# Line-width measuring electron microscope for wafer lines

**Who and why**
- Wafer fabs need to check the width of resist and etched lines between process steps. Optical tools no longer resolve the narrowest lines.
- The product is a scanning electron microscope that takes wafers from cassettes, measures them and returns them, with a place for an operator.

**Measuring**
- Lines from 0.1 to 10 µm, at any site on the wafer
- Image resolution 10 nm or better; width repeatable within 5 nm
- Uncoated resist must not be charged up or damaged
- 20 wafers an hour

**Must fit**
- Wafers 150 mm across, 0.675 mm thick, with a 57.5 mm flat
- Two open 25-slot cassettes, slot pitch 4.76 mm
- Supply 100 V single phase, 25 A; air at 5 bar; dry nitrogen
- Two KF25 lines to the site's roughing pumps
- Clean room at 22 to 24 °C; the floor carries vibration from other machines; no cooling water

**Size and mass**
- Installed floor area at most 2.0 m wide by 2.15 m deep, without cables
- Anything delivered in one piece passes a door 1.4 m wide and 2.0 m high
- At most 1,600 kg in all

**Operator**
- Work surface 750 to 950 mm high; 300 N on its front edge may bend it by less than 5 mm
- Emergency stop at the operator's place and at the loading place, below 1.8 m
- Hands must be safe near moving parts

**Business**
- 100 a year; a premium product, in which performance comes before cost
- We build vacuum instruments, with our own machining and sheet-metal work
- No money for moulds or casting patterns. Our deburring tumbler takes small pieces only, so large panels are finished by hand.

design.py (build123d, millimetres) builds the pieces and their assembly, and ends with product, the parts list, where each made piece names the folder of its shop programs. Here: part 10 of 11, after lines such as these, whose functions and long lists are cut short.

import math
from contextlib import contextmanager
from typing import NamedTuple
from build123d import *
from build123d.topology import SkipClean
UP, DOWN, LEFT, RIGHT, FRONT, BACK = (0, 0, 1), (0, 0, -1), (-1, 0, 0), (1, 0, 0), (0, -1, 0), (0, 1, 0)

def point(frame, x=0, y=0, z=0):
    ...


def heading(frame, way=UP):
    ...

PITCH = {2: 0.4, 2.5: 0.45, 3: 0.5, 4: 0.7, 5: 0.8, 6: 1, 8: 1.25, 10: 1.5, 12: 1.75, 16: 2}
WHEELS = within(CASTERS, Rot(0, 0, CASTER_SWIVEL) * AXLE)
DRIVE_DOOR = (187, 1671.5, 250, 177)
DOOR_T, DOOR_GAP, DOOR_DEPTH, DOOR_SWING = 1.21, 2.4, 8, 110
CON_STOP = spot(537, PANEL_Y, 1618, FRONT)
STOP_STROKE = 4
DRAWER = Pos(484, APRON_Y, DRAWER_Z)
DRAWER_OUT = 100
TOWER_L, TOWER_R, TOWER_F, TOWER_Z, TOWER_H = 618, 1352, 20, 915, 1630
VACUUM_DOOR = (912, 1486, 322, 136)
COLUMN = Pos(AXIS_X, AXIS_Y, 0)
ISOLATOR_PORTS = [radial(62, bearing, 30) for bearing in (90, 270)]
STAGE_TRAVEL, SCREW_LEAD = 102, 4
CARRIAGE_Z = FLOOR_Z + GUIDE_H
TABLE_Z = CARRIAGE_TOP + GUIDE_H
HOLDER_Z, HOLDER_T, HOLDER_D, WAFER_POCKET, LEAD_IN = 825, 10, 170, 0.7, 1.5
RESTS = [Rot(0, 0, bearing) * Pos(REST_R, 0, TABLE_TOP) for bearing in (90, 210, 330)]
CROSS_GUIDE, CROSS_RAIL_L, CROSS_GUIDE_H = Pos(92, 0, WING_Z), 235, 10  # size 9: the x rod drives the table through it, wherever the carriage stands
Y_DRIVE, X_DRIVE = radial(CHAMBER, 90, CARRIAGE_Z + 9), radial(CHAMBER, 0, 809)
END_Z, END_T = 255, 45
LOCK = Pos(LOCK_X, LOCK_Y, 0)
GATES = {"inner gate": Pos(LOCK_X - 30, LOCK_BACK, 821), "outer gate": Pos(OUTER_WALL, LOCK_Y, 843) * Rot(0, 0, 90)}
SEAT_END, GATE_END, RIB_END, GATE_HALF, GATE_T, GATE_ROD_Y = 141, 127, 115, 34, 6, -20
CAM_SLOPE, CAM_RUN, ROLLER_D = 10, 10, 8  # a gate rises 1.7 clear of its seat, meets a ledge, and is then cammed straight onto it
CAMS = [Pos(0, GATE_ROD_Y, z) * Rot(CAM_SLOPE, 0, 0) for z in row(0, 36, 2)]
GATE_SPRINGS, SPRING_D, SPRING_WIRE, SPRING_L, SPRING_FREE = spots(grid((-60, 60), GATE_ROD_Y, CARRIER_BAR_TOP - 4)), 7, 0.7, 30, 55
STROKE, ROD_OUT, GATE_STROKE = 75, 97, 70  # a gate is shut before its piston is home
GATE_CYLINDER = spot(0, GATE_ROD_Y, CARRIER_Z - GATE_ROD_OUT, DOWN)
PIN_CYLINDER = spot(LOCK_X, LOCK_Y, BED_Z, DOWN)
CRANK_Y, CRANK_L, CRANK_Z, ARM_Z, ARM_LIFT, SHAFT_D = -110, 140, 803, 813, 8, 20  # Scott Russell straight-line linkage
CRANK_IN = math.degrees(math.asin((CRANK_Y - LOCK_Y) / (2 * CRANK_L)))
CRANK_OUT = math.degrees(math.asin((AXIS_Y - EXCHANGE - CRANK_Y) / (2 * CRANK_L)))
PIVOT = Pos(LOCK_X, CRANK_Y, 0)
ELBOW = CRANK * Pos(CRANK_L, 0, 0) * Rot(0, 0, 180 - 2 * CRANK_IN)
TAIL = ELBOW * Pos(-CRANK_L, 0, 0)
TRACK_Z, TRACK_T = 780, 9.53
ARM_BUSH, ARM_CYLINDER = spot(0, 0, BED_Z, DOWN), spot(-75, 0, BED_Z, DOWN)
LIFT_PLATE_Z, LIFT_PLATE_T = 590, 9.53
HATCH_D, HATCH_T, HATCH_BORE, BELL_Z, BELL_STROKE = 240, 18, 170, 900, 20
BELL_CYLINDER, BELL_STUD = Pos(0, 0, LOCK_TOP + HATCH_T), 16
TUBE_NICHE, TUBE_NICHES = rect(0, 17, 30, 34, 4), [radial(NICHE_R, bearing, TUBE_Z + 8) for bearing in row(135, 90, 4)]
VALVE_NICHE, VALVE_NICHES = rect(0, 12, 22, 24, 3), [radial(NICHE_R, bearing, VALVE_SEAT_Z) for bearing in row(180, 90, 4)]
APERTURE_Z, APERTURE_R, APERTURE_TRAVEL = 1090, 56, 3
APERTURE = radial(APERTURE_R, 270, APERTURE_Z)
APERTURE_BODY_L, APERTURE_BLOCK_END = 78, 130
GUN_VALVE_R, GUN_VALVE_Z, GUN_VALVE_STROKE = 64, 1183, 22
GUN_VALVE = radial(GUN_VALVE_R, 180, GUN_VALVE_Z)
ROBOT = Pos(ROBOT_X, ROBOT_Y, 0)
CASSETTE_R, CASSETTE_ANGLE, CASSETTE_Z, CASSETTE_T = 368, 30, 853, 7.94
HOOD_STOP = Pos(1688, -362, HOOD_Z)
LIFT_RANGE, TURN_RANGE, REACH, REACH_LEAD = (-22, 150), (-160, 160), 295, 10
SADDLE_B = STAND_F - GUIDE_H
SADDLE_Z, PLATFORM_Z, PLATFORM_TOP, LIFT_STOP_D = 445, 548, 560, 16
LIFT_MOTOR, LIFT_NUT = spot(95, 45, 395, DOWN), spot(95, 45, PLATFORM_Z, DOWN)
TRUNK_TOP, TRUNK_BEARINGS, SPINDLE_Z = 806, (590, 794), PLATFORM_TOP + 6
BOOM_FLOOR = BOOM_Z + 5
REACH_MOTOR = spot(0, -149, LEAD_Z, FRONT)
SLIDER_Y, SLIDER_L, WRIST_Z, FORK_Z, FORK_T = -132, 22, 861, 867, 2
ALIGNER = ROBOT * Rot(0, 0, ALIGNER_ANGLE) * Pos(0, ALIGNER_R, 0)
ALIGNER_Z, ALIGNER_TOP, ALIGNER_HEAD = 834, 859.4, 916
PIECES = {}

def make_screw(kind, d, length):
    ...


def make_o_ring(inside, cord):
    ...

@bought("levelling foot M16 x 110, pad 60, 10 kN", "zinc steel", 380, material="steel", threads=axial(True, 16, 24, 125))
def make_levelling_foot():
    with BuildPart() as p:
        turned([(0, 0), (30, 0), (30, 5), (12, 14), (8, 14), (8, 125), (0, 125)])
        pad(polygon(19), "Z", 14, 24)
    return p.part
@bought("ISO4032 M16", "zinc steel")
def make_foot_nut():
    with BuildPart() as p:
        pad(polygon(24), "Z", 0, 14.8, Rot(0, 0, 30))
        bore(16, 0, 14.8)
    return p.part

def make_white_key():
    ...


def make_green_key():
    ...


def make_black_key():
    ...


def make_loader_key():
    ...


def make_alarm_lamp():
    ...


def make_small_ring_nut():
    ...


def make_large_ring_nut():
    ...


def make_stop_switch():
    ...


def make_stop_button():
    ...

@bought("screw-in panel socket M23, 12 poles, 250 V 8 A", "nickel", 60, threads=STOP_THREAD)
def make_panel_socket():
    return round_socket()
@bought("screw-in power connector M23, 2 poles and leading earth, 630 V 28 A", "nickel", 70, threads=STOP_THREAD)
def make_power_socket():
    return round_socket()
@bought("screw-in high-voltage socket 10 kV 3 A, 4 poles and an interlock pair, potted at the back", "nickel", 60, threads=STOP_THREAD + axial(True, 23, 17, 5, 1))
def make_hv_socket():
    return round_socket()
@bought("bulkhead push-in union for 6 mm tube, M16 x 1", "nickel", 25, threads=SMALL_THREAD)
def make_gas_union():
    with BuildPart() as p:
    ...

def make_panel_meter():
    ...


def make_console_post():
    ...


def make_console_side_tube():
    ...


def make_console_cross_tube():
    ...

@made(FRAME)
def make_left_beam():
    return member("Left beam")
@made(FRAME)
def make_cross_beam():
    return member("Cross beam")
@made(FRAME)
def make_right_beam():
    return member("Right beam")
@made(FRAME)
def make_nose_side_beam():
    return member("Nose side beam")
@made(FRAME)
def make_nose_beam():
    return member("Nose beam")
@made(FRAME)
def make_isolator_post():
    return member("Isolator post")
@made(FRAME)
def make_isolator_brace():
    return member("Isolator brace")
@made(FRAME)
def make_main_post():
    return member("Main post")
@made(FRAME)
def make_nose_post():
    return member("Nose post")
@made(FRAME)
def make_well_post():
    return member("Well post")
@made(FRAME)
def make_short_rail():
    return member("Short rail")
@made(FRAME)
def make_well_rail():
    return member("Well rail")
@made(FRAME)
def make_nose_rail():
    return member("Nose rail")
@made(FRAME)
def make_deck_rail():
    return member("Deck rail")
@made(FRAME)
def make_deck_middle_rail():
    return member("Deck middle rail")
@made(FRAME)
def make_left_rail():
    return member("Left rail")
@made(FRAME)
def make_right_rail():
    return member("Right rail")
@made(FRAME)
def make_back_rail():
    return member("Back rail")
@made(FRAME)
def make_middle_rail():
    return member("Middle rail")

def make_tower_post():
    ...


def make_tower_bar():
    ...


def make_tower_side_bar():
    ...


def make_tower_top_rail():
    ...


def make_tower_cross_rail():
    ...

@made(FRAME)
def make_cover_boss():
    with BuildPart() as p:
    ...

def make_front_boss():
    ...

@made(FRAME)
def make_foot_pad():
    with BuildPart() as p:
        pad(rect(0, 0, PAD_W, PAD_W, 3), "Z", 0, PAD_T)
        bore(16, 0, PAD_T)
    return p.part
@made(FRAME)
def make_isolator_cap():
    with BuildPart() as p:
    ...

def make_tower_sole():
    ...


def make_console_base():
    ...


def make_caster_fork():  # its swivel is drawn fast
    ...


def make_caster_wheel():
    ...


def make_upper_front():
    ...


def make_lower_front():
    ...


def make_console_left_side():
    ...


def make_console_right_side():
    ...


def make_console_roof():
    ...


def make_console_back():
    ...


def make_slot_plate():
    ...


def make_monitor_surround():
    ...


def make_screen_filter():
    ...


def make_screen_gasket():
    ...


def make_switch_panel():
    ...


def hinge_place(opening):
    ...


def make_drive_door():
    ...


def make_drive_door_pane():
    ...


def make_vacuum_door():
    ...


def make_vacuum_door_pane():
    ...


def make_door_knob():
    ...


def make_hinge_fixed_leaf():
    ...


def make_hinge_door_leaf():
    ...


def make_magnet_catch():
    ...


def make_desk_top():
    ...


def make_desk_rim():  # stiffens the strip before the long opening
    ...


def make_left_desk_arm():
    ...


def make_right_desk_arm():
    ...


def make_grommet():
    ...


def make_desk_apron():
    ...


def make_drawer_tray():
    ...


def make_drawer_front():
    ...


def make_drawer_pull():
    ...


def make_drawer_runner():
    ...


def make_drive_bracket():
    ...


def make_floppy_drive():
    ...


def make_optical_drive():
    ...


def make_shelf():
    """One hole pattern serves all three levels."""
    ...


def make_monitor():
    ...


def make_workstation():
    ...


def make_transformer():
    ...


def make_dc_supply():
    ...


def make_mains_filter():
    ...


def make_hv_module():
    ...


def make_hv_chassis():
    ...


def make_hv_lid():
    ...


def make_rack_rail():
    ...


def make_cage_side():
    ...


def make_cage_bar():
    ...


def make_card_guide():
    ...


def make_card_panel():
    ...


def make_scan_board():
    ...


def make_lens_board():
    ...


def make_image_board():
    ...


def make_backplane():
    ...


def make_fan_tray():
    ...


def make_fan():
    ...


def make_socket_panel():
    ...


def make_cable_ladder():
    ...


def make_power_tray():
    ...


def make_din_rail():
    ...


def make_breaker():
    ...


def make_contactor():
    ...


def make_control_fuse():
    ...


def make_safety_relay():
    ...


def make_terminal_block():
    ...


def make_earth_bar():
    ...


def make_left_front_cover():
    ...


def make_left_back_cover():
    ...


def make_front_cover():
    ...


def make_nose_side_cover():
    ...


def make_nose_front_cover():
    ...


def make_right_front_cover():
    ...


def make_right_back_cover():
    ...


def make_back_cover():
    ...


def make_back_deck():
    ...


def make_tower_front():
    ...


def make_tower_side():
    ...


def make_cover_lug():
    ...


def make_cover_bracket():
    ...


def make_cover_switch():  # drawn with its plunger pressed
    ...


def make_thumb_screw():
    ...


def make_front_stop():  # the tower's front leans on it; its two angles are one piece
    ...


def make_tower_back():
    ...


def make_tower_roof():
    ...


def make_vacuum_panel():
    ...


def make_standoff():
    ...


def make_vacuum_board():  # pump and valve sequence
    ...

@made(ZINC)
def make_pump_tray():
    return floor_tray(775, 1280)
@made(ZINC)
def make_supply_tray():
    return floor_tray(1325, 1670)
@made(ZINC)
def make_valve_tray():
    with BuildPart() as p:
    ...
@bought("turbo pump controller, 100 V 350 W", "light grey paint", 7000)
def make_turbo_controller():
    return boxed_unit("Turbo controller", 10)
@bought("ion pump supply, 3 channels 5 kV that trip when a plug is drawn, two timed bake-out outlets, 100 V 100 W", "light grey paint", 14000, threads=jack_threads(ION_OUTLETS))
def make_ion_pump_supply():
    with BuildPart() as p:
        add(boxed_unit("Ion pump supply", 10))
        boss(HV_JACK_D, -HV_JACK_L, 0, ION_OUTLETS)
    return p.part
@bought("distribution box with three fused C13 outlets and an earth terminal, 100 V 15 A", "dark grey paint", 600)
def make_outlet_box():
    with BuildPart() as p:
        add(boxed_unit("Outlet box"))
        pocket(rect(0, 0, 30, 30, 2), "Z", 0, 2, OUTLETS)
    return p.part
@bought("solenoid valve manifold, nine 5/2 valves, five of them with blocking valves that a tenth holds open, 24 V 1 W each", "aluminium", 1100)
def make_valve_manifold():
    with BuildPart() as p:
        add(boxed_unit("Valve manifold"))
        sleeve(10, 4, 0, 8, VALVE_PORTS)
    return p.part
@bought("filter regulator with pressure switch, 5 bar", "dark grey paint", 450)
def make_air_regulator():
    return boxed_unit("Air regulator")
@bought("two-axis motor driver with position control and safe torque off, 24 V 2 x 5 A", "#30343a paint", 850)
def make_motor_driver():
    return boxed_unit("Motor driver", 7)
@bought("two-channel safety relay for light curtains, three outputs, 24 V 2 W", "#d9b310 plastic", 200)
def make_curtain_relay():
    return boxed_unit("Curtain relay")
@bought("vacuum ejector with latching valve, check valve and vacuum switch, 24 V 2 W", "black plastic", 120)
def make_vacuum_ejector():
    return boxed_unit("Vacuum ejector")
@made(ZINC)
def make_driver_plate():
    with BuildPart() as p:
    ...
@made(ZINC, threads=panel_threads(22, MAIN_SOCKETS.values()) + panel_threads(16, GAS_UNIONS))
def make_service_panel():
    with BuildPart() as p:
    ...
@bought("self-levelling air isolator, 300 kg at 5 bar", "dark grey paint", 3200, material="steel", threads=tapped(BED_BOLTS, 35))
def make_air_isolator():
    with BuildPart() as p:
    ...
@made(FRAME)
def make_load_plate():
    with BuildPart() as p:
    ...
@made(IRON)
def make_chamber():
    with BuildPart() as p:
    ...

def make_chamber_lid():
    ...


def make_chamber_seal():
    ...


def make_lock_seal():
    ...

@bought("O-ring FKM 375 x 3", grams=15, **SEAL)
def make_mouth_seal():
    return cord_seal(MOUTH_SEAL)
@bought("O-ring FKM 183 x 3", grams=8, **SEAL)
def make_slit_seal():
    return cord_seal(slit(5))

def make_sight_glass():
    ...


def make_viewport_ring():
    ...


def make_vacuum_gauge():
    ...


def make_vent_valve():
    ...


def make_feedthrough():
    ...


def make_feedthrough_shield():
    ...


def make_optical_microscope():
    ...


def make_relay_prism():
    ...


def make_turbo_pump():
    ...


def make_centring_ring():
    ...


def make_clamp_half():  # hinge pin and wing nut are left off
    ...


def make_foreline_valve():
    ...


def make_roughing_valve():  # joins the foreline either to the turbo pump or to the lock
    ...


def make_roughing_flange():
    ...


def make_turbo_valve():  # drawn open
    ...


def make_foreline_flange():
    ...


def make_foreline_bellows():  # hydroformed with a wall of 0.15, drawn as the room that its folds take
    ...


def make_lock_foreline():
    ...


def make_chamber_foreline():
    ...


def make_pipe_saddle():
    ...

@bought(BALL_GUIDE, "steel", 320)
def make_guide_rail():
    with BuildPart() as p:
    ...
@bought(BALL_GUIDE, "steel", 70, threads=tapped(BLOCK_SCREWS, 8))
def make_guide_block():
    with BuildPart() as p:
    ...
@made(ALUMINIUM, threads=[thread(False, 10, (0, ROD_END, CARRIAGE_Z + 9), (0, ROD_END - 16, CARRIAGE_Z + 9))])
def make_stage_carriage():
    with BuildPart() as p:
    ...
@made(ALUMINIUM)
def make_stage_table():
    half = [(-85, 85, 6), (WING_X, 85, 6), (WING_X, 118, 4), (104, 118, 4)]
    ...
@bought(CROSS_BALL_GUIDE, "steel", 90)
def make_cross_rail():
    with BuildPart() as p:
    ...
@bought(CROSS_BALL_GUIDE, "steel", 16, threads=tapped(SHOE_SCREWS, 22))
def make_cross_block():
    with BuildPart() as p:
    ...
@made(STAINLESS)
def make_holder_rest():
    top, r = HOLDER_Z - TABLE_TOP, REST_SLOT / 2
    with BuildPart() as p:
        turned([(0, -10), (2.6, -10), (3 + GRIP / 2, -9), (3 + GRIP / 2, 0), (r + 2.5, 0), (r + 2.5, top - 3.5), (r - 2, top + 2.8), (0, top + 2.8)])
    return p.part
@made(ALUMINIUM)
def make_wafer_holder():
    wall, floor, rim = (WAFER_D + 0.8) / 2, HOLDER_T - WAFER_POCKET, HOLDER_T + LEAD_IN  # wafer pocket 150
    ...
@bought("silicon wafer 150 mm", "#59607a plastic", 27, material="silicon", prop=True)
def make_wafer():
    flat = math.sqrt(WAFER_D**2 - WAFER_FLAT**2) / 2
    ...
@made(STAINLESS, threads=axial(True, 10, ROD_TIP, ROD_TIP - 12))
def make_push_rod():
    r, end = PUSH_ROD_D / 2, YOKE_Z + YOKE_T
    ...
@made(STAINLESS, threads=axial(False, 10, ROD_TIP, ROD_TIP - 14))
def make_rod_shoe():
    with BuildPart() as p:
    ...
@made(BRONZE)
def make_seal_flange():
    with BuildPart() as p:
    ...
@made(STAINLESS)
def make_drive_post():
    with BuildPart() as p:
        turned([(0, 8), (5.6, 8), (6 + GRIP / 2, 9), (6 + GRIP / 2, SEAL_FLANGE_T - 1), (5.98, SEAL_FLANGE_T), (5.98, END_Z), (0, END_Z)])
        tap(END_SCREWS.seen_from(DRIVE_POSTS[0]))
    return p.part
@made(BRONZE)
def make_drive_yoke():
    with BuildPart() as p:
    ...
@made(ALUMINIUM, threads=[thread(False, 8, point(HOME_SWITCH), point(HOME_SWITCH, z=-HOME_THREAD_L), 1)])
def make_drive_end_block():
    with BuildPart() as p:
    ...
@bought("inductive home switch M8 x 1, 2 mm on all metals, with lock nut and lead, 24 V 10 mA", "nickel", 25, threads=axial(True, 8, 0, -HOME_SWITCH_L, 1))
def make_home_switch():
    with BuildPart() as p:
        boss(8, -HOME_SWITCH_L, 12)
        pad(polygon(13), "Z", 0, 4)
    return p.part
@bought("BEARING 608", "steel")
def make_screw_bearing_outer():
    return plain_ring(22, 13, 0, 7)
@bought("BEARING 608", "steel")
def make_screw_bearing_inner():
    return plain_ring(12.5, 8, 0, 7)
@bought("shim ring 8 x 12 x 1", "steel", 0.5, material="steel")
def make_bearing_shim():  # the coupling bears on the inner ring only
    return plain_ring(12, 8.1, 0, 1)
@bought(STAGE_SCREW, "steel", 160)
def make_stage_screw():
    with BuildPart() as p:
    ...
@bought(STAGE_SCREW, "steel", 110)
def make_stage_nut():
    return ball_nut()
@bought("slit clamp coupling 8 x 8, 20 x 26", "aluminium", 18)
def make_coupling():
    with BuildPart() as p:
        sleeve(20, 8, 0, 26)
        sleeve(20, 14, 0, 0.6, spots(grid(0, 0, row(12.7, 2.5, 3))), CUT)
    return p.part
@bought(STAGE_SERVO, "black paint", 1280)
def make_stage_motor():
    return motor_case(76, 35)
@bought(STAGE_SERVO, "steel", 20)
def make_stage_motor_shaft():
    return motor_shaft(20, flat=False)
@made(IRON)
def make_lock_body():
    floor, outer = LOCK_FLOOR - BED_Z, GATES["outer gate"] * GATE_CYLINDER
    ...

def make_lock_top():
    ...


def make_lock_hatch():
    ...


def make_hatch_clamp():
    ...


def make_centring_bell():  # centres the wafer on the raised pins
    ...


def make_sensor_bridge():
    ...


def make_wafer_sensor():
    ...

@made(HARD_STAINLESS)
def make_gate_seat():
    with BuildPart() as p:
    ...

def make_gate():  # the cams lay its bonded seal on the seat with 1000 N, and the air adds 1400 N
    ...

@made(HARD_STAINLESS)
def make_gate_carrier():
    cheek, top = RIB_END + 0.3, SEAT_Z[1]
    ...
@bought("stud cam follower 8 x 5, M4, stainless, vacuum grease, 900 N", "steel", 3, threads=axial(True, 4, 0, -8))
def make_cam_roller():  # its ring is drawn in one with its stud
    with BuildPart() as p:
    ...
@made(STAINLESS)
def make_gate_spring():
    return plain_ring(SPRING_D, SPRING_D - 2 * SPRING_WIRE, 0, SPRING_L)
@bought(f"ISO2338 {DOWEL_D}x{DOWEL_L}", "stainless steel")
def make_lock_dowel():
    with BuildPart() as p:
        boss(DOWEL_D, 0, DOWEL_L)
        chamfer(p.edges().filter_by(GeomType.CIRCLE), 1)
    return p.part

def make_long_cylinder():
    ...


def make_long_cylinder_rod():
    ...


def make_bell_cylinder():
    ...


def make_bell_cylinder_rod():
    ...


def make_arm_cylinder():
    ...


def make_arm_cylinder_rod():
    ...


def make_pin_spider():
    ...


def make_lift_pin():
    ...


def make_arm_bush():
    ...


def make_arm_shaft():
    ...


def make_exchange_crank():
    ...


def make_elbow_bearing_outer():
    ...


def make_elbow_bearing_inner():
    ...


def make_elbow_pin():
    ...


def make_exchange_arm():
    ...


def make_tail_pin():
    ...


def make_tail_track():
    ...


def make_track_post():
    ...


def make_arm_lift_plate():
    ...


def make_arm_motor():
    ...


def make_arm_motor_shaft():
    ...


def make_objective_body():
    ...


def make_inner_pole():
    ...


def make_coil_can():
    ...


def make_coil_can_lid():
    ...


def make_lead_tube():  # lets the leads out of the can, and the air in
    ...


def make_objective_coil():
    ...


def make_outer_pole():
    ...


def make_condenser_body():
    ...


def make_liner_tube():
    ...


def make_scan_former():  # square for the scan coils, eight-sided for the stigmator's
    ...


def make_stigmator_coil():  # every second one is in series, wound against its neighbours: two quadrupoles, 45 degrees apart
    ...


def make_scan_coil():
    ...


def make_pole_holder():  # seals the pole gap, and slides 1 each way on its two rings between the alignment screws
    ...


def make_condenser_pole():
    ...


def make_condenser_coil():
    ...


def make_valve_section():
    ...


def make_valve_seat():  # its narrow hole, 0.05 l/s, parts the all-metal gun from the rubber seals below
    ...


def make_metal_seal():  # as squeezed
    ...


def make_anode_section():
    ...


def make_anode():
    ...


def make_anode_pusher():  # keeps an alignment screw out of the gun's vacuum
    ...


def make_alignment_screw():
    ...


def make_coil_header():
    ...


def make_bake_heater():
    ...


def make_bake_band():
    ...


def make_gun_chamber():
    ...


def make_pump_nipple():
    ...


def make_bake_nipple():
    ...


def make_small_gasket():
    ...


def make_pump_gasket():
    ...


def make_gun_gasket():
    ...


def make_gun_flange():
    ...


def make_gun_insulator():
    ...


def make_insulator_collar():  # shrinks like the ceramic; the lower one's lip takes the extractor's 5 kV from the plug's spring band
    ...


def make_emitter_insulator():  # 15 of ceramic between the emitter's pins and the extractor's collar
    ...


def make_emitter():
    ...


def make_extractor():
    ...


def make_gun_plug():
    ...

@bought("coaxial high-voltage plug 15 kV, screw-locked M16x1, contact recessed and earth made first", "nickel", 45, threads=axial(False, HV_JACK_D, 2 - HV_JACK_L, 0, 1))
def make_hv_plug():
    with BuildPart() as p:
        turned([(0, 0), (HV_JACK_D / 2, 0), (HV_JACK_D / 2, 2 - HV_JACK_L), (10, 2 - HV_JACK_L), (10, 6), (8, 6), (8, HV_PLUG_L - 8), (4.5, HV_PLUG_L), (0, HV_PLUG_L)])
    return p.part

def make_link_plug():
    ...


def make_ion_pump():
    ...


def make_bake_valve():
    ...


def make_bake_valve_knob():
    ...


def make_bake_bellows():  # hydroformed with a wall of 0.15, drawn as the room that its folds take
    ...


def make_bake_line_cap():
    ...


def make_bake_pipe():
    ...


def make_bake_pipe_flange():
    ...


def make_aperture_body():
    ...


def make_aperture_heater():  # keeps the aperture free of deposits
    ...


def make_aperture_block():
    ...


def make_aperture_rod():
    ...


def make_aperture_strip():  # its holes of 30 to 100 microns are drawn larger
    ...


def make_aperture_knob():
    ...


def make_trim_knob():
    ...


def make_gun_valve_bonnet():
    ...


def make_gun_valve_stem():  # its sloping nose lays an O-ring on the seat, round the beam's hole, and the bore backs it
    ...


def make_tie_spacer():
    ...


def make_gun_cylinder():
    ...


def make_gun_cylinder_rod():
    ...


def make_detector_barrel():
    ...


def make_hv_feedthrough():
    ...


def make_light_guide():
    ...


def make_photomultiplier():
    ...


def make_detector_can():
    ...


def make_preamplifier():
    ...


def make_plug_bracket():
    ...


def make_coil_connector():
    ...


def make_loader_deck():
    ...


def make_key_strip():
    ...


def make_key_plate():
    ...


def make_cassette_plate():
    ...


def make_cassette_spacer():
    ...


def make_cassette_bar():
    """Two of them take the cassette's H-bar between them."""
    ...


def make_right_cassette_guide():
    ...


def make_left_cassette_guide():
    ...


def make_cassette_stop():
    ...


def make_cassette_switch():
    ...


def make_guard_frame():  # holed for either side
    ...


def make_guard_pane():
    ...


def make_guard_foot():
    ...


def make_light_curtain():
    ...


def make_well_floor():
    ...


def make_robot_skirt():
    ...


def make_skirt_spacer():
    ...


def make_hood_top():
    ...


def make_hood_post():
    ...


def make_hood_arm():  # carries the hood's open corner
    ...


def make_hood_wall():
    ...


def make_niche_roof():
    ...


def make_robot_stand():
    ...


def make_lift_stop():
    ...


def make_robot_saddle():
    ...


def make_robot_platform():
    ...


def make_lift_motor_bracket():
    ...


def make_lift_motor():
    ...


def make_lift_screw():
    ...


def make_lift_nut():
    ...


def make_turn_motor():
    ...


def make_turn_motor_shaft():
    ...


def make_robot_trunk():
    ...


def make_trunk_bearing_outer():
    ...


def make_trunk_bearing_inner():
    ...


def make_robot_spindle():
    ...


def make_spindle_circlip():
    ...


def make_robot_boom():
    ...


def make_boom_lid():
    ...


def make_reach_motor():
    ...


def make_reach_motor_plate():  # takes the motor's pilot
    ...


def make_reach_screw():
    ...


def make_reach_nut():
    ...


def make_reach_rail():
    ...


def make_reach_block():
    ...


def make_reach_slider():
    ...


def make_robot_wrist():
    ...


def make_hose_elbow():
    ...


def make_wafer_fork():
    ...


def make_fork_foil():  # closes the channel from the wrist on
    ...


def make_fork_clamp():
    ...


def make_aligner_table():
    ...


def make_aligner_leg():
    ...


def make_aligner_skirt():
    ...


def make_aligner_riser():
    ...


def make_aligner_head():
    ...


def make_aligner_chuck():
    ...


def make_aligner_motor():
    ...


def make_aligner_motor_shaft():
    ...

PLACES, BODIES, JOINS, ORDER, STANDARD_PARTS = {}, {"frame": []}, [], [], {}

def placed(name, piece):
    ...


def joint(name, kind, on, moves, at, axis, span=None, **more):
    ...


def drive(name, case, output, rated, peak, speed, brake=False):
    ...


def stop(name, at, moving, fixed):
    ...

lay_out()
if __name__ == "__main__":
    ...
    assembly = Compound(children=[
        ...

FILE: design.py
        *placed("Gate", make_gate()),  # Gate
        *placed("Cap screw M4x40", make_screw("Cap", 4, 40)),  # Cap screw M4x40
        *placed("Seal 11.5x2.5", make_o_ring(11.5, 2.5)),  # Seal 11.5x2.5
        *placed("Long cylinder", make_long_cylinder()),  # Long cylinder
        *placed("Long cylinder rod", make_long_cylinder_rod()),  # Long cylinder rod
        *placed("Cap screw M5x20", make_screw("Cap", 5, 20)),  # Cap screw M5x20
        *placed("Pin spider", make_pin_spider()),  # Pin spider
        *placed("Lift pin", make_lift_pin()),  # Lift pin
        *placed("Set screw M4x6", make_screw("Set", 4, 6)),  # Set screw M4x6
        *placed("Seal 19.5x2.5", make_o_ring(19.5, 2.5)),  # Seal 19.5x2.5
        *placed("Arm bush", make_arm_bush()),  # Arm bush
        *placed("Arm cylinder", make_arm_cylinder()),  # Arm cylinder
        *placed("Arm cylinder rod", make_arm_cylinder_rod()),  # Arm cylinder rod
        *placed("Arm lift plate", make_arm_lift_plate()),  # Arm lift plate
        *placed("Arm motor", make_arm_motor()),  # Arm motor
        *placed("Arm motor shaft", make_arm_motor_shaft()),  # Arm motor shaft
        *placed("Track post", make_track_post()),  # Track post
        *placed("Tail track", make_tail_track()),  # Tail track
        *placed("Cap screw M6x80", make_screw("Cap", 6, 80)),  # Cap screw M6x80
        *placed("Arm shaft", make_arm_shaft()),  # Arm shaft
        *placed("Exchange crank", make_exchange_crank()),  # Exchange crank
        *placed("Elbow bearing outer", make_elbow_bearing_outer()),  # Elbow bearing outer
        *placed("Elbow bearing inner", make_elbow_bearing_inner()),  # Elbow bearing inner
        *placed("Elbow pin", make_elbow_pin()),  # Elbow pin
        *placed("Exchange arm", make_exchange_arm()),  # Exchange arm
        *placed("Tail pin", make_tail_pin()),  # Tail pin
        *placed("Lock seal", make_lock_seal()),  # Lock seal
        *placed("Lock top", make_lock_top()),  # Lock top
        *placed("Seal 48x3", make_o_ring(48, 3)),  # Seal 48x3
        *placed("Sight glass", make_sight_glass()),  # Sight glass
        *placed("Viewport ring", make_viewport_ring()),  # Viewport ring
        *placed("Seal 182x3", make_o_ring(182, 3)),  # Seal 182x3
        *placed("Lock hatch", make_lock_hatch()),  # Lock hatch
        *placed("Bell cylinder", make_bell_cylinder()),  # Bell cylinder
        *placed("Bell cylinder rod", make_bell_cylinder_rod()),  # Bell cylinder rod
        *placed("Centring bell", make_centring_bell()),  # Centring bell
        *placed("Hatch clamp", make_hatch_clamp()),  # Hatch clamp
        *placed("Cap screw M5x25", make_screw("Cap", 5, 25)),  # Cap screw M5x25
        *placed("Sensor bridge", make_sensor_bridge()),  # Sensor bridge
        *placed("Wafer sensor", make_wafer_sensor()),  # Wafer sensor
        *placed("Vent valve", make_vent_valve()),  # Vent valve
        *placed("Vacuum gauge", make_vacuum_gauge()),  # Vacuum gauge
        *placed("Seal 110x3", make_o_ring(110, 3)),  # Seal 110x3
        *placed("Turbo valve", make_turbo_valve()),  # Turbo valve
        *placed("Turbo pump", make_turbo_pump()),  # Turbo pump
        *placed("Cap screw M8x60", make_screw("Cap", 8, 60)),  # Cap screw M8x60
        *placed("Centring ring", make_centring_ring()),  # Centring ring
        *placed("Roughing valve", make_roughing_valve()),  # Roughing valve
        *placed("Foreline bellows", make_foreline_bellows()),  # Foreline bellows
        *placed("Roughing flange", make_roughing_flange()),  # Roughing flange
        *placed("Clamp half", make_clamp_half()),  # Clamp half
        *placed("Foreline flange", make_foreline_flange()),  # Foreline flange
        *placed("Lock foreline", make_lock_foreline()),  # Lock foreline
        *placed("Pipe saddle", make_pipe_saddle()),  # Pipe saddle
        *placed("Pan screw M4x12", make_screw("Pan", 4, 12)),  # Pan screw M4x12
        *placed("Cap screw M8x25", make_screw("Cap", 8, 25)),  # Cap screw M8x25
        *placed("Foreline valve", make_foreline_valve()),  # Foreline valve
        *placed("Chamber foreline", make_chamber_foreline()),  # Chamber foreline
        *placed("Chamber seal", make_chamber_seal()),  # Chamber seal
        *placed("Chamber lid", make_chamber_lid()),  # Chamber lid
        *placed("Relay prism", make_relay_prism()),  # Relay prism
        *placed("Optical microscope", make_optical_microscope()),  # Optical microscope
        *placed("Feedthrough", make_feedthrough()),  # Feedthrough
        *placed("Feedthrough shield", make_feedthrough_shield()),  # Feedthrough shield
        *placed("Objective body", make_objective_body()),  # Objective body
        *placed("Inner pole", make_inner_pole()),  # Inner pole
        *placed("Coil can", make_coil_can()),  # Coil can
        *placed("Objective coil", make_objective_coil()),  # Objective coil
        *placed("Coil can lid", make_coil_can_lid()),  # Coil can lid
        *placed("Lead tube", make_lead_tube()),  # Lead tube
        *placed("Seal 6x1.5", make_o_ring(6, 1.5)),  # Seal 6x1.5
        *placed("Outer pole", make_outer_pole()),  # Outer pole
        *placed("Flat screw M4x10", make_screw("Flat", 4, 10)),  # Flat screw M4x10
        *placed("Condenser body", make_condenser_body()),  # Condenser body
        *placed("Pump nipple", make_pump_nipple()),  # Pump nipple
        *placed("Liner tube", make_liner_tube()),  # Liner tube
        *placed("Scan former", make_scan_former()),  # Scan former
        *placed("Stigmator coil", make_stigmator_coil()),  # Stigmator coil
        *placed("Scan coil", make_scan_coil()),  # Scan coil
        *placed("Seal 9.5x1.5", make_o_ring(9.5, 1.5)),  # Seal 9.5x1.5
        *placed("Condenser coil", make_condenser_coil()),  # Condenser coil
        *placed("Coil header", make_coil_header()),  # Coil header
        *placed("Pole holder", make_pole_holder()),  # Pole holder
        *placed("Condenser pole", make_condenser_pole()),  # Condenser pole
        *placed("Seal 25x3", make_o_ring(25, 3)),  # Seal 25x3
        *placed("Valve section", make_valve_section()),  # Valve section
        *placed("Valve seat", make_valve_seat()),  # Valve seat
        *placed("Metal seal", make_metal_seal()),  # Metal seal
        *placed("Anode section", make_anode_section()),  # Anode section
        *placed("Bake nipple", make_bake_nipple()),  # Bake nipple
        *placed("Anode pusher", make_anode_pusher()),  # Anode pusher
        *placed("Cap screw M5x40", make_screw("Cap", 5, 40)),  # Cap screw M5x40
        *placed("Anode", make_anode()),  # Anode
        *placed("Alignment screw", make_alignment_screw()),  # Alignment screw
        *placed("Gun chamber", make_gun_chamber()),  # Gun chamber
        *placed("Gun gasket", make_gun_gasket()),  # Gun gasket
        *placed("Gun insulator", make_gun_insulator()),  # Gun insulator
        *placed("Insulator collar", make_insulator_collar()),  # Insulator collar
        *placed("Emitter insulator", make_emitter_insulator()),  # Emitter insulator
        *placed("Gun flange", make_gun_flange()),  # Gun flange
        *placed("Emitter", make_emitter()),  # Emitter
        *placed("Extractor", make_extractor()),  # Extractor
        *placed("Set screw M3x3", make_screw("Set", 3, 3)),  # Set screw M3x3
        *placed("Gun plug", make_gun_plug()),  # Gun plug
        *placed("Bake band", make_bake_band()),  # Bake band
        *placed("Small gasket", make_small_gasket()),  # Small gasket
        *placed("Bake pipe flange", make_bake_pipe_flange()),  # Bake pipe flange
        *placed("Bake pipe", make_bake_pipe()),  # Bake pipe
        *placed("Bake bellows", make_bake_bellows()),  # Bake bellows
        *placed("Bake valve", make_bake_valve()),  # Bake valve
        *placed("Bake valve knob", make_bake_valve_knob()),  # Bake valve knob
        *placed("Bake line cap", make_bake_line_cap()),  # Bake line cap
        *placed("Bake heater", make_bake_heater()),  # Bake heater
        *placed("Pump gasket", make_pump_gasket()),  # Pump gasket
        *placed("Ion pump", make_ion_pump()),  # Ion pump
        *placed("Aperture body", make_aperture_body()),  # Aperture body
        *placed("Cap screw M4x80", make_screw("Cap", 4, 80)),  # Cap screw M4x80
        *placed("Aperture heater", make_aperture_heater()),  # Aperture heater
        *placed("Aperture rod", make_aperture_rod()),  # Aperture rod
        *placed("Aperture strip", make_aperture_strip()),  # Aperture strip
        *placed("Cap screw M2x4", make_screw("Cap", 2, 4)),  # Cap screw M2x4
        *placed("Aperture block", make_aperture_block()),  # Aperture block
        *placed("Trim knob", make_trim_knob()),  # Trim knob
        *placed("Aperture knob", make_aperture_knob()),  # Aperture knob
        *placed("Gun valve bonnet", make_gun_valve_bonnet()),  # Gun valve bonnet
        *placed("Gun valve stem", make_gun_valve_stem()),  # Gun valve stem
        *placed("Tie spacer", make_tie_spacer()),  # Tie spacer
        *placed("Gun cylinder", make_gun_cylinder()),  # Gun cylinder
        *placed("Gun cylinder rod", make_gun_cylinder_rod()),  # Gun cylinder rod
        *placed("Detector barrel", make_detector_barrel()),  # Detector barrel
        *placed("Hv feedthrough", make_hv_feedthrough()),  # Hv feedthrough
        *placed("Light guide", make_light_guide()),  # Light guide
        *placed("Detector can", make_detector_can()),  # Detector can
        *placed("Photomultiplier", make_photomultiplier()),
        *placed("Pan screw M3x6", make_screw("Pan", 3, 6)),  # Pan screw M3x6
        *placed("Preamplifier", make_preamplifier()),  # Preamplifier
        *placed("Plug bracket", make_plug_bracket()),  # Plug bracket
        *placed("Coil connector", make_coil_connector()),  # Coil connector
        *placed("Small ring nut", make_small_ring_nut()),  # Small ring nut
        *placed("Robot stand", make_robot_stand()),  # Robot stand
        *placed("Robot saddle", make_robot_saddle()),  # Robot saddle
        *placed("Lift stop", make_lift_stop()),  # Lift stop
        *placed("Robot platform", make_robot_platform()),  # Robot platform
        *placed("Lift motor bracket", make_lift_motor_bracket()),  # Lift motor bracket
        *placed("Lift motor", make_lift_motor()),  # Lift motor
        *placed("Lift screw", make_lift_screw()),  # Lift screw
        *placed("Lift nut", make_lift_nut()),  # Lift nut
        *placed("Robot trunk", make_robot_trunk()),  # Robot trunk
        *placed("Trunk bearing outer", make_trunk_bearing_outer()),  # Trunk bearing outer
        *placed("Trunk bearing inner", make_trunk_bearing_inner()),  # Trunk bearing inner
        *placed("Robot spindle", make_robot_spindle()),  # Robot spindle
        *placed("Spindle circlip", make_spindle_circlip()),  # Spindle circlip
        *placed("Turn motor", make_turn_motor()),  # Turn motor
        *placed("Turn motor shaft", make_turn_motor_shaft()),  # Turn motor shaft
        *placed("Well floor", make_well_floor()),  # Well floor
        *placed("Skirt spacer", make_skirt_spacer()),  # Skirt spacer
        *placed("Robot skirt", make_robot_skirt()),  # Robot skirt
        *placed("Pan screw M3x30", make_screw("Pan", 3, 30)),  # Pan screw M3x30
        *placed("Robot boom", make_robot_boom()),  # Robot boom
        *placed("Reach rail", make_reach_rail()),  # Reach rail
        *placed("Reach block", make_reach_block()),  # Reach block
        *placed("Reach motor", make_reach_motor()),  # Reach motor
        *placed("Reach screw", make_reach_screw()),  # Reach screw
        *placed("Reach nut", make_reach_nut()),  # Reach nut
        *placed("Reach motor plate", make_reach_motor_plate()),  # Reach motor plate
        *placed("Reach slider", make_reach_slider()),  # Reach slider
        *placed("Flat screw M2.5x10", make_screw("Flat", 2.5, 10)),  # Flat screw M2.5x10
        *placed("Boom lid", make_boom_lid()),  # Boom lid
        *placed("Robot wrist", make_robot_wrist()),  # Robot wrist
        *placed("Flat screw M3x12", make_screw("Flat", 3, 12)),  # Flat screw M3x12
        *placed("Hose elbow", make_hose_elbow()),  # Hose elbow
        *placed("Wafer fork", make_wafer_fork()),  # Wafer fork
        *placed("Fork foil", make_fork_foil()),  # Fork foil
        *placed("Fork clamp", make_fork_clamp()),  # Fork clamp
        *placed("Aligner leg", make_aligner_leg()),  # Aligner leg
        *placed("Aligner skirt", make_aligner_skirt()),  # Aligner skirt
        *placed("Aligner table", make_aligner_table()),  # Aligner table
        *placed("Aligner motor", make_aligner_motor()),  # Aligner motor
        *placed("Aligner motor shaft", make_aligner_motor_shaft()),  # Aligner motor shaft
        *placed("Aligner chuck", make_aligner_chuck()),  # Aligner chuck
        *placed("Cap screw M6x100", make_screw("Cap", 6, 100)),  # Cap screw M6x100
        *placed("Aligner riser", make_aligner_riser()),  # Aligner riser
        *placed("Aligner head", make_aligner_head()),  # Aligner head
        *placed("Hood wall", make_hood_wall()),  # Hood wall
        *placed("Hood post", make_hood_post()),  # Hood post
        *placed("Niche roof", make_niche_roof()),  # Niche roof
        *placed("Hood arm", make_hood_arm()),  # Hood arm
        *placed("Pan screw M5x12", make_screw("Pan", 5, 12)),  # Pan screw M5x12
        *placed("Hood top", make_hood_top()),  # Hood top
        *placed("Stop switch", make_stop_switch()),  # Stop switch
        *placed("Stop button", make_stop_button()),  # Stop button
        *placed("Large ring nut", make_large_ring_nut()),  # Large ring nut
        *placed("Key strip", make_key_strip()),  # Key strip
        *placed("Key plate", make_key_plate()),  # Key plate
        *placed("Loader key", make_loader_key()),  # Loader key
        *placed("Loader deck", make_loader_deck()),  # Loader deck
        *placed("Cassette spacer", make_cassette_spacer()),  # Cassette spacer
        *placed("Cassette plate", make_cassette_plate()),  # Cassette plate
        *placed("Cassette switch", make_cassette_switch()),  # Cassette switch
        *placed("Flat screw M4x25", make_screw("Flat", 4, 25)),  # Flat screw M4x25
        *placed("Cassette bar", make_cassette_bar()),  # Cassette bar
        *placed("Left cassette guide", make_left_cassette_guide()),  # Left cassette guide
        *placed("Right cassette guide", make_right_cassette_guide()),  # Right cassette guide
        *placed("Cassette stop", make_cassette_stop()),  # Cassette stop
        *placed("Guard foot", make_guard_foot()),  # Guard foot
        *placed("Guard frame", make_guard_frame()),  # Guard frame
        *placed("Guard pane", make_guard_pane()),  # Guard pane
        *placed("Light curtain", make_light_curtain()),  # Light curtain
        *placed("Tower sole", make_tower_sole()),  # Tower sole
        *placed("Tower post", make_tower_post()),  # Tower post
        *placed("Tower bar", make_tower_bar()),  # Tower bar
        *placed("Tower side bar", make_tower_side_bar()),  # Tower side bar
        *placed("Tower top rail", make_tower_top_rail()),  # Tower top rail
        *placed("Tower cross rail", make_tower_cross_rail()),  # Tower cross rail
        *placed("Cover switch", make_cover_switch()),  # Cover switch
        *placed("Cover bracket", make_cover_bracket()),  # Cover bracket
        *placed("Front stop", make_front_stop()),  # Front stop
        *placed("Vacuum panel", make_vacuum_panel()),  # Vacuum panel
        *placed("Standoff", make_standoff()),  # Standoff
        *placed("Vacuum board", make_vacuum_board()),  # Vacuum board
        *placed("Panel meter", make_panel_meter()),  # Panel meter
        *placed("Black key", make_black_key()),  # Black key
        *placed("Tower back", make_tower_back()),  # Tower back
        *placed("Tower side", make_tower_side()),  # Tower side
        *placed("Cover lug", make_cover_lug()),  # Cover lug
        *placed("Thumb screw", make_thumb_screw()),  # Thumb screw
        *placed("Tower roof", make_tower_roof()),  # Tower roof
        *placed("Tower front", make_tower_front()),  # Tower front
        *placed("Front boss", make_front_boss()),  # Front boss
        *placed("Vacuum door", make_vacuum_door()),  # Vacuum door
        *placed("Hinge door leaf", make_hinge_door_leaf()),  # Hinge door leaf
        *placed("Hinge fixed leaf", make_hinge_fixed_leaf()),  # Hinge fixed leaf
        *placed("Vacuum door pane", make_vacuum_door_pane()),  # Vacuum door pane
        *placed("Door knob", make_door_knob()),  # Door knob
        *placed("Magnet catch", make_magnet_catch()),  # Magnet catch
        *placed("Back deck", make_back_deck()),  # Back deck
        *placed("Left front cover", make_left_front_cover()),  # Left front cover
        *placed("Left back cover", make_left_back_cover()),  # Left back cover
        *placed("Front cover", make_front_cover()),  # Front cover
        *placed("Nose side cover", make_nose_side_cover()),  # Nose side cover
        *placed("Nose front cover", make_nose_front_cover()),  # Nose front cover
        *placed("Right front cover", make_right_front_cover()),  # Right front cover
        *placed("Right back cover", make_right_back_cover()),  # Right back cover
        *placed("Back cover", make_back_cover()),  # Back cover
        *placed("Console base", make_console_base()),  # Console base
        *placed("Console post", make_console_post()),  # Console post
        *placed("Console side tube", make_console_side_tube()),  # Console side tube
        *placed("Console cross tube", make_console_cross_tube()),  # Console cross tube
        *placed("Rack rail", make_rack_rail()),  # Rack rail
        *placed("Cable ladder", make_cable_ladder()),  # Cable ladder
        *placed("Caster fork", make_caster_fork()),  # Caster fork
        *placed("Caster wheel", make_caster_wheel()),  # Caster wheel
        *placed("Transformer", make_transformer()),  # Transformer
        *placed("Power tray", make_power_tray()),  # Power tray
        *placed("Dc supply", make_dc_supply()),  # Dc supply
        *placed("Mains filter", make_mains_filter()),  # Mains filter
        *placed("Din rail", make_din_rail()),  # Din rail
        *placed("Breaker", make_breaker()),  # Breaker
        *placed("Contactor", make_contactor()),  # Contactor
        *placed("Control fuse", make_control_fuse()),  # Control fuse
        *placed("Safety relay", make_safety_relay()),  # Safety relay
        *placed("Terminal block", make_terminal_block()),  # Terminal block
        *placed("Socket panel", make_socket_panel()),  # Socket panel
        *placed("Earth bar", make_earth_bar()),  # Earth bar
        *placed("Fan tray", make_fan_tray()),  # Fan tray
        *placed("Fan", make_fan()),  # Fan
        *placed("Cage bar", make_cage_bar()),  # Cage bar
        *placed("Cage side", make_cage_side()),  # Cage side
        *placed("Card guide", make_card_guide()),  # Card guide
        *placed("Backplane", make_backplane()),  # Backplane
        *placed("Card panel", make_card_panel()),  # Card panel
        *placed("Scan board", make_scan_board()),  # Scan board
        *placed("Pan screw M3x4", make_screw("Pan", 3, 4)),  # Pan screw M3x4
        *placed("Lens board", make_lens_board()),  # Lens board
        *placed("Image board", make_image_board()),  # Image board
        *placed("Shelf", make_shelf()),  # Shelf
        *placed("Monitor", make_monitor()),  # Monitor
        *placed("Workstation", make_workstation()),  # Workstation
        *placed("Drive bracket", make_drive_bracket()),  # Drive bracket
        *placed("Optical drive", make_optical_drive()),  # Optical drive
        *placed("Hv chassis", make_hv_chassis()),  # Hv chassis
        *placed("Hv module", make_hv_module()),  # Hv module
        *placed("Lower front", make_lower_front()),  # Lower front
        *placed("Desk top", make_desk_top()),  # Desk top
        *placed("Desk rim", make_desk_rim()),  # Desk rim
        *placed("Left desk arm", make_left_desk_arm()),  # Left desk arm
        *placed("Right desk arm", make_right_desk_arm()),  # Right desk arm
        *placed("Grommet", make_grommet()),  # Grommet
        *placed("Desk apron", make_desk_apron()),  # Desk apron
        *placed("Floppy drive", make_floppy_drive()),  # Floppy drive
        *placed("Drawer runner", make_drawer_runner()),  # Drawer runner
        *placed("Drawer tray", make_drawer_tray()),  # Drawer tray
        *placed("Drawer front", make_drawer_front()),  # Drawer front
        *placed("Drawer pull", make_drawer_pull()),  # Drawer pull
        *placed("Slot plate", make_slot_plate()),  # Slot plate
        *placed("Console back", make_console_back()),  # Console back
        *placed("Upper front", make_upper_front()),  # Upper front
        *placed("Drive door", make_drive_door()),  # Drive door
        *placed("Drive door pane", make_drive_door_pane()),  # Drive door pane
        *placed("Screen filter", make_screen_filter()),  # Screen filter
        *placed("Screen gasket", make_screen_gasket()),  # Screen gasket
        *placed("Monitor surround", make_monitor_surround()),  # Monitor surround
        *placed("Switch panel", make_switch_panel()),  # Switch panel
        *placed("White key", make_white_key()),  # White key
        *placed("Green key", make_green_key()),  # Green key
        *placed("Alarm lamp", make_alarm_lamp()),  # Alarm lamp
        *placed("Hv lid", make_hv_lid()),  # Hv lid
        *placed("Console left side", make_console_left_side()),  # Console left side
        *placed("Console right side", make_console_right_side()),  # Console right side
        *placed("Console roof", make_console_roof()),  # Console roof
        *placed("Link plug", make_link_plug()),  # Link plug
    ])

    stage_range, wafer_top = (-STAGE_TRAVEL, STAGE_TRAVEL), HOLDER_Z + HOLDER_T
    product = {
        "name": "Critical dimension SEM",
        "yearly": 100,
        "pieces": PIECES,
        "bodies": BODIES,  # what floats on the isolators, and the trim, alignment and bake-out knobs, which are set once, count as frame
        "joins": JOINS,
        "joints": [
            joint("stage y", "slide", "frame", "carriage", point(COLUMN, z=CARRIAGE_Z), BACK, stage_range),
            joint("stage x", "slide", "frame", "x rod", point(COLUMN * X_DRIVE), RIGHT, stage_range),
            joint("table", "slide", "carriage", "table", point(COLUMN, z=TABLE_Z), RIGHT),
            joint("y screw", "hinge", "frame", "y screw", point(COLUMN * Y_DRIVE, z=END_Z), BACK),
            joint("x screw", "hinge", "frame", "x screw", point(COLUMN * X_DRIVE, z=END_Z), RIGHT),
            *[joint(name, "slide", "frame", name, point(place * GATE_CYLINDER), DOWN, (0, GATE_STROKE)) for name, place in GATES.items()],

            *[joint(f"{name} cam", "slide", name, f"{name} plate", point(place, y=GATE_ROD_Y), heading(place * CAMS[0]), (0, CAM_RUN)) for name, place in GATES.items()],
            joint("wafer pins", "slide", "frame", "wafer pins", point(PIN_CYLINDER), UP, (0, STROKE)),
            joint("centring bell", "slide", "frame", "centring bell", point(LOCK * BELL_CYLINDER), DOWN, (0, BELL_STROKE)),
            joint("arm lift", "slide", "frame", "arm lift", point(PIVOT * ARM_CYLINDER), UP, (0, ARM_LIFT)),
            joint("exchange", "hinge", "arm lift", "crank", point(PIVOT, z=LIFT_PLATE_Z), DOWN, (0, CRANK_IN + CRANK_OUT), after={"inner gate": GATE_STROKE}),
            joint("elbow", "hinge", "crank", "exchange arm", point(ELBOW, z=CRANK_Z + 5), UP),
            joint("gun valve", "slide", "frame", "gun valve", point(COLUMN * GUN_VALVE), RIGHT, (0, GUN_VALVE_STROKE)),
            joint("aperture", "slide", "frame", "aperture", point(COLUMN * APERTURE), FRONT),
            joint("aperture knob", "hinge", "frame", "aperture knob", point(COLUMN * APERTURE, z=APERTURE_BLOCK_END), FRONT,
                  (-360 * APERTURE_TRAVEL, 360 * APERTURE_TRAVEL)),
            joint("robot lift", "slide", "frame", "robot lift", point(ROBOT, 0, SADDLE_B, PLATFORM_Z), UP, LIFT_RANGE),
            joint("lift screw", "hinge", "frame", "lift screw", point(ROBOT * LIFT_MOTOR), UP),
            joint("robot turn", "hinge", "robot lift", "boom", point(ROBOT, z=TRUNK_TOP), UP, TURN_RANGE),
            joint("robot reach", "slide", "boom", "fork", point(ROBOT, 0, SLIDER_Y, BOOM_FLOOR), BACK, (0, REACH), after={"robot turn": 180 - CASSETTE_ANGLE}),
            joint("reach screw", "hinge", "boom", "reach screw", point(ROBOT * REACH_MOTOR), BACK),
            joint("aligner", "hinge", "frame", "aligner chuck", point(ALIGNER, z=ALIGNER_Z), UP),
            joint("vacuum door", "hinge", "frame", "vacuum door", point(hinge_place(VACUUM_DOOR), y=TOWER_F), UP, (0, DOOR_SWING)),
            joint("drive door", "hinge", "frame", "drive door", point(hinge_place(DRIVE_DOOR)), UP, (0, DOOR_SWING)),
            joint("drawer", "slide", "frame", "drawer", point(DRAWER), FRONT, (0, DRAWER_OUT)),
            joint("loader stop", "slide", "frame", "loader stop button", point(HOOD_STOP), DOWN, (0, STOP_STROKE), holds_by=["Stop switch-1", "Stop button-1"]),
            joint("console stop", "slide", "frame", "console stop button", point(CON_STOP), BACK, (0, STOP_STROKE), holds_by=["Stop switch-2", "Stop button-2"]),
            *[joint(f"wheel {k + 1}", "hinge", "frame", f"wheel {k + 1}", point(wheel), heading(wheel)) for k, wheel in enumerate(WHEELS)],
        ],
        "stops": [
            stop("stage y", -STAGE_TRAVEL, "Drive yoke-1", "Seal flange-1"),
            stop("stage x", -STAGE_TRAVEL, "Drive yoke-2", "Seal flange-2"),
            stop("robot lift", LIFT_RANGE[0], "Robot saddle-1", "Lift stop-1"),
            stop("robot lift", LIFT_RANGE[1], "Robot platform-1", "Lift stop-2"),
            stop("robot reach", 0, "Reach slider-1", "Robot boom-1"),
            stop("robot reach", REACH, "Reach slider-1", "Robot boom-1"),
            stop("inner gate cam", CAM_RUN, "Cam roller-5", "Gate carrier-1"),
            stop("outer gate cam", CAM_RUN, "Cam roller-13", "Gate carrier-2"),
            stop("gun valve", GUN_VALVE_STROKE, "Gun valve stem-1", "Valve seat-1"),
            stop("vacuum door", DOOR_SWING, "Hinge door leaf-1", "Hinge fixed leaf-1"),
            stop("drive door", DOOR_SWING, "Hinge door leaf-2", "Hinge fixed leaf-2"),
            stop("drawer", 0, "Drawer front-1", "Desk apron-1"),
            stop("drawer", DRAWER_OUT, BODIES["drawer"][1], "Desk apron-1"),
        ],
        "followers": [{"joint": f"{name} cam", "between": [f"Gate-{k}", f"Gate seat-{k}"], "toward": 1} for k, name in enumerate(GATES, 1)],
        "springs": [{"copy": f"Gate spring-{2 * k + n}", "from": [name, point(place * spring)], "to": [f"{name} plate", point(place * spring, z=SPRING_L)]}
                    for k, (name, place) in enumerate(GATES.items()) for n, spring in enumerate(GATE_SPRINGS, 1)],
        "loops": [
            {"between": ["table", "x rod"], "type": "slot", "at": point(COLUMN * CROSS_GUIDE, z=5), "axis": UP, "along": BACK},
            {"between": ["frame", "exchange arm"], "type": "slot", "at": point(TAIL, z=TRACK_Z + 5), "axis": UP, "along": RIGHT},
        ],
        "couples": [
            {"follows": "y screw", "drive": "stage y", "ratio": -360 / SCREW_LEAD, "between": ["Stage screw-1", "Stage nut-1"], "unit": True},
            {"follows": "x screw", "drive": "stage x", "ratio": -360 / SCREW_LEAD, "between": ["Stage screw-2", "Stage nut-2"], "unit": True},
            {"follows": "lift screw", "drive": "robot lift", "ratio": -360 / SCREW_LEAD, "between": ["Lift screw-1", "Lift nut-1"], "unit": True},
            {"follows": "reach screw", "drive": "robot reach", "ratio": -360 / REACH_LEAD, "between": ["Reach screw-1", "Reach nut-1"], "unit": True},
            {"follows": "aperture", "drive": "aperture knob", "ratio": -PITCH[6] / 360, "between": ["Aperture rod-1", "Aperture knob-1"]},
        ],
        "drives": [
            drive("stage y", "Stage motor-1", "Stage motor shaft-1", 600, 1200, 50, brake=True),
            drive("stage x", "Stage motor-2", "Stage motor shaft-2", 600, 1200, 50, brake=True),
            drive("inner gate", "Long cylinder-1", "Long cylinder rod-1", 210, 245, 60),
            drive("outer gate", "Long cylinder-2", "Long cylinder rod-2", 210, 245, 60),
            drive("wafer pins", "Long cylinder-3", "Long cylinder rod-3", 210, 245, 30),
            drive("centring bell", "Bell cylinder-1", "Bell cylinder rod-1", 210, 245, 20),
            drive("arm lift", "Arm cylinder-1", "Arm cylinder rod-1", 160, 185, 10),
            drive("exchange", "Arm motor-1", "Arm motor shaft-1", 3, 5, 45),
            drive("gun valve", "Gun cylinder-1", "Gun cylinder rod-1", 300, 370, 40),
            drive("robot lift", "Lift motor-1", "Lift screw-1", 500, 800, 100, brake=True),
            drive("robot turn", "Turn motor-1", "Turn motor shaft-1", 5, 8, 120),
            drive("robot reach", "Reach motor-1", "Reach screw-1", 15, 24, 250),
            drive("aligner", "Aligner motor-1", "Aligner motor shaft-1", 0.3, 0.4, 180),
        ],
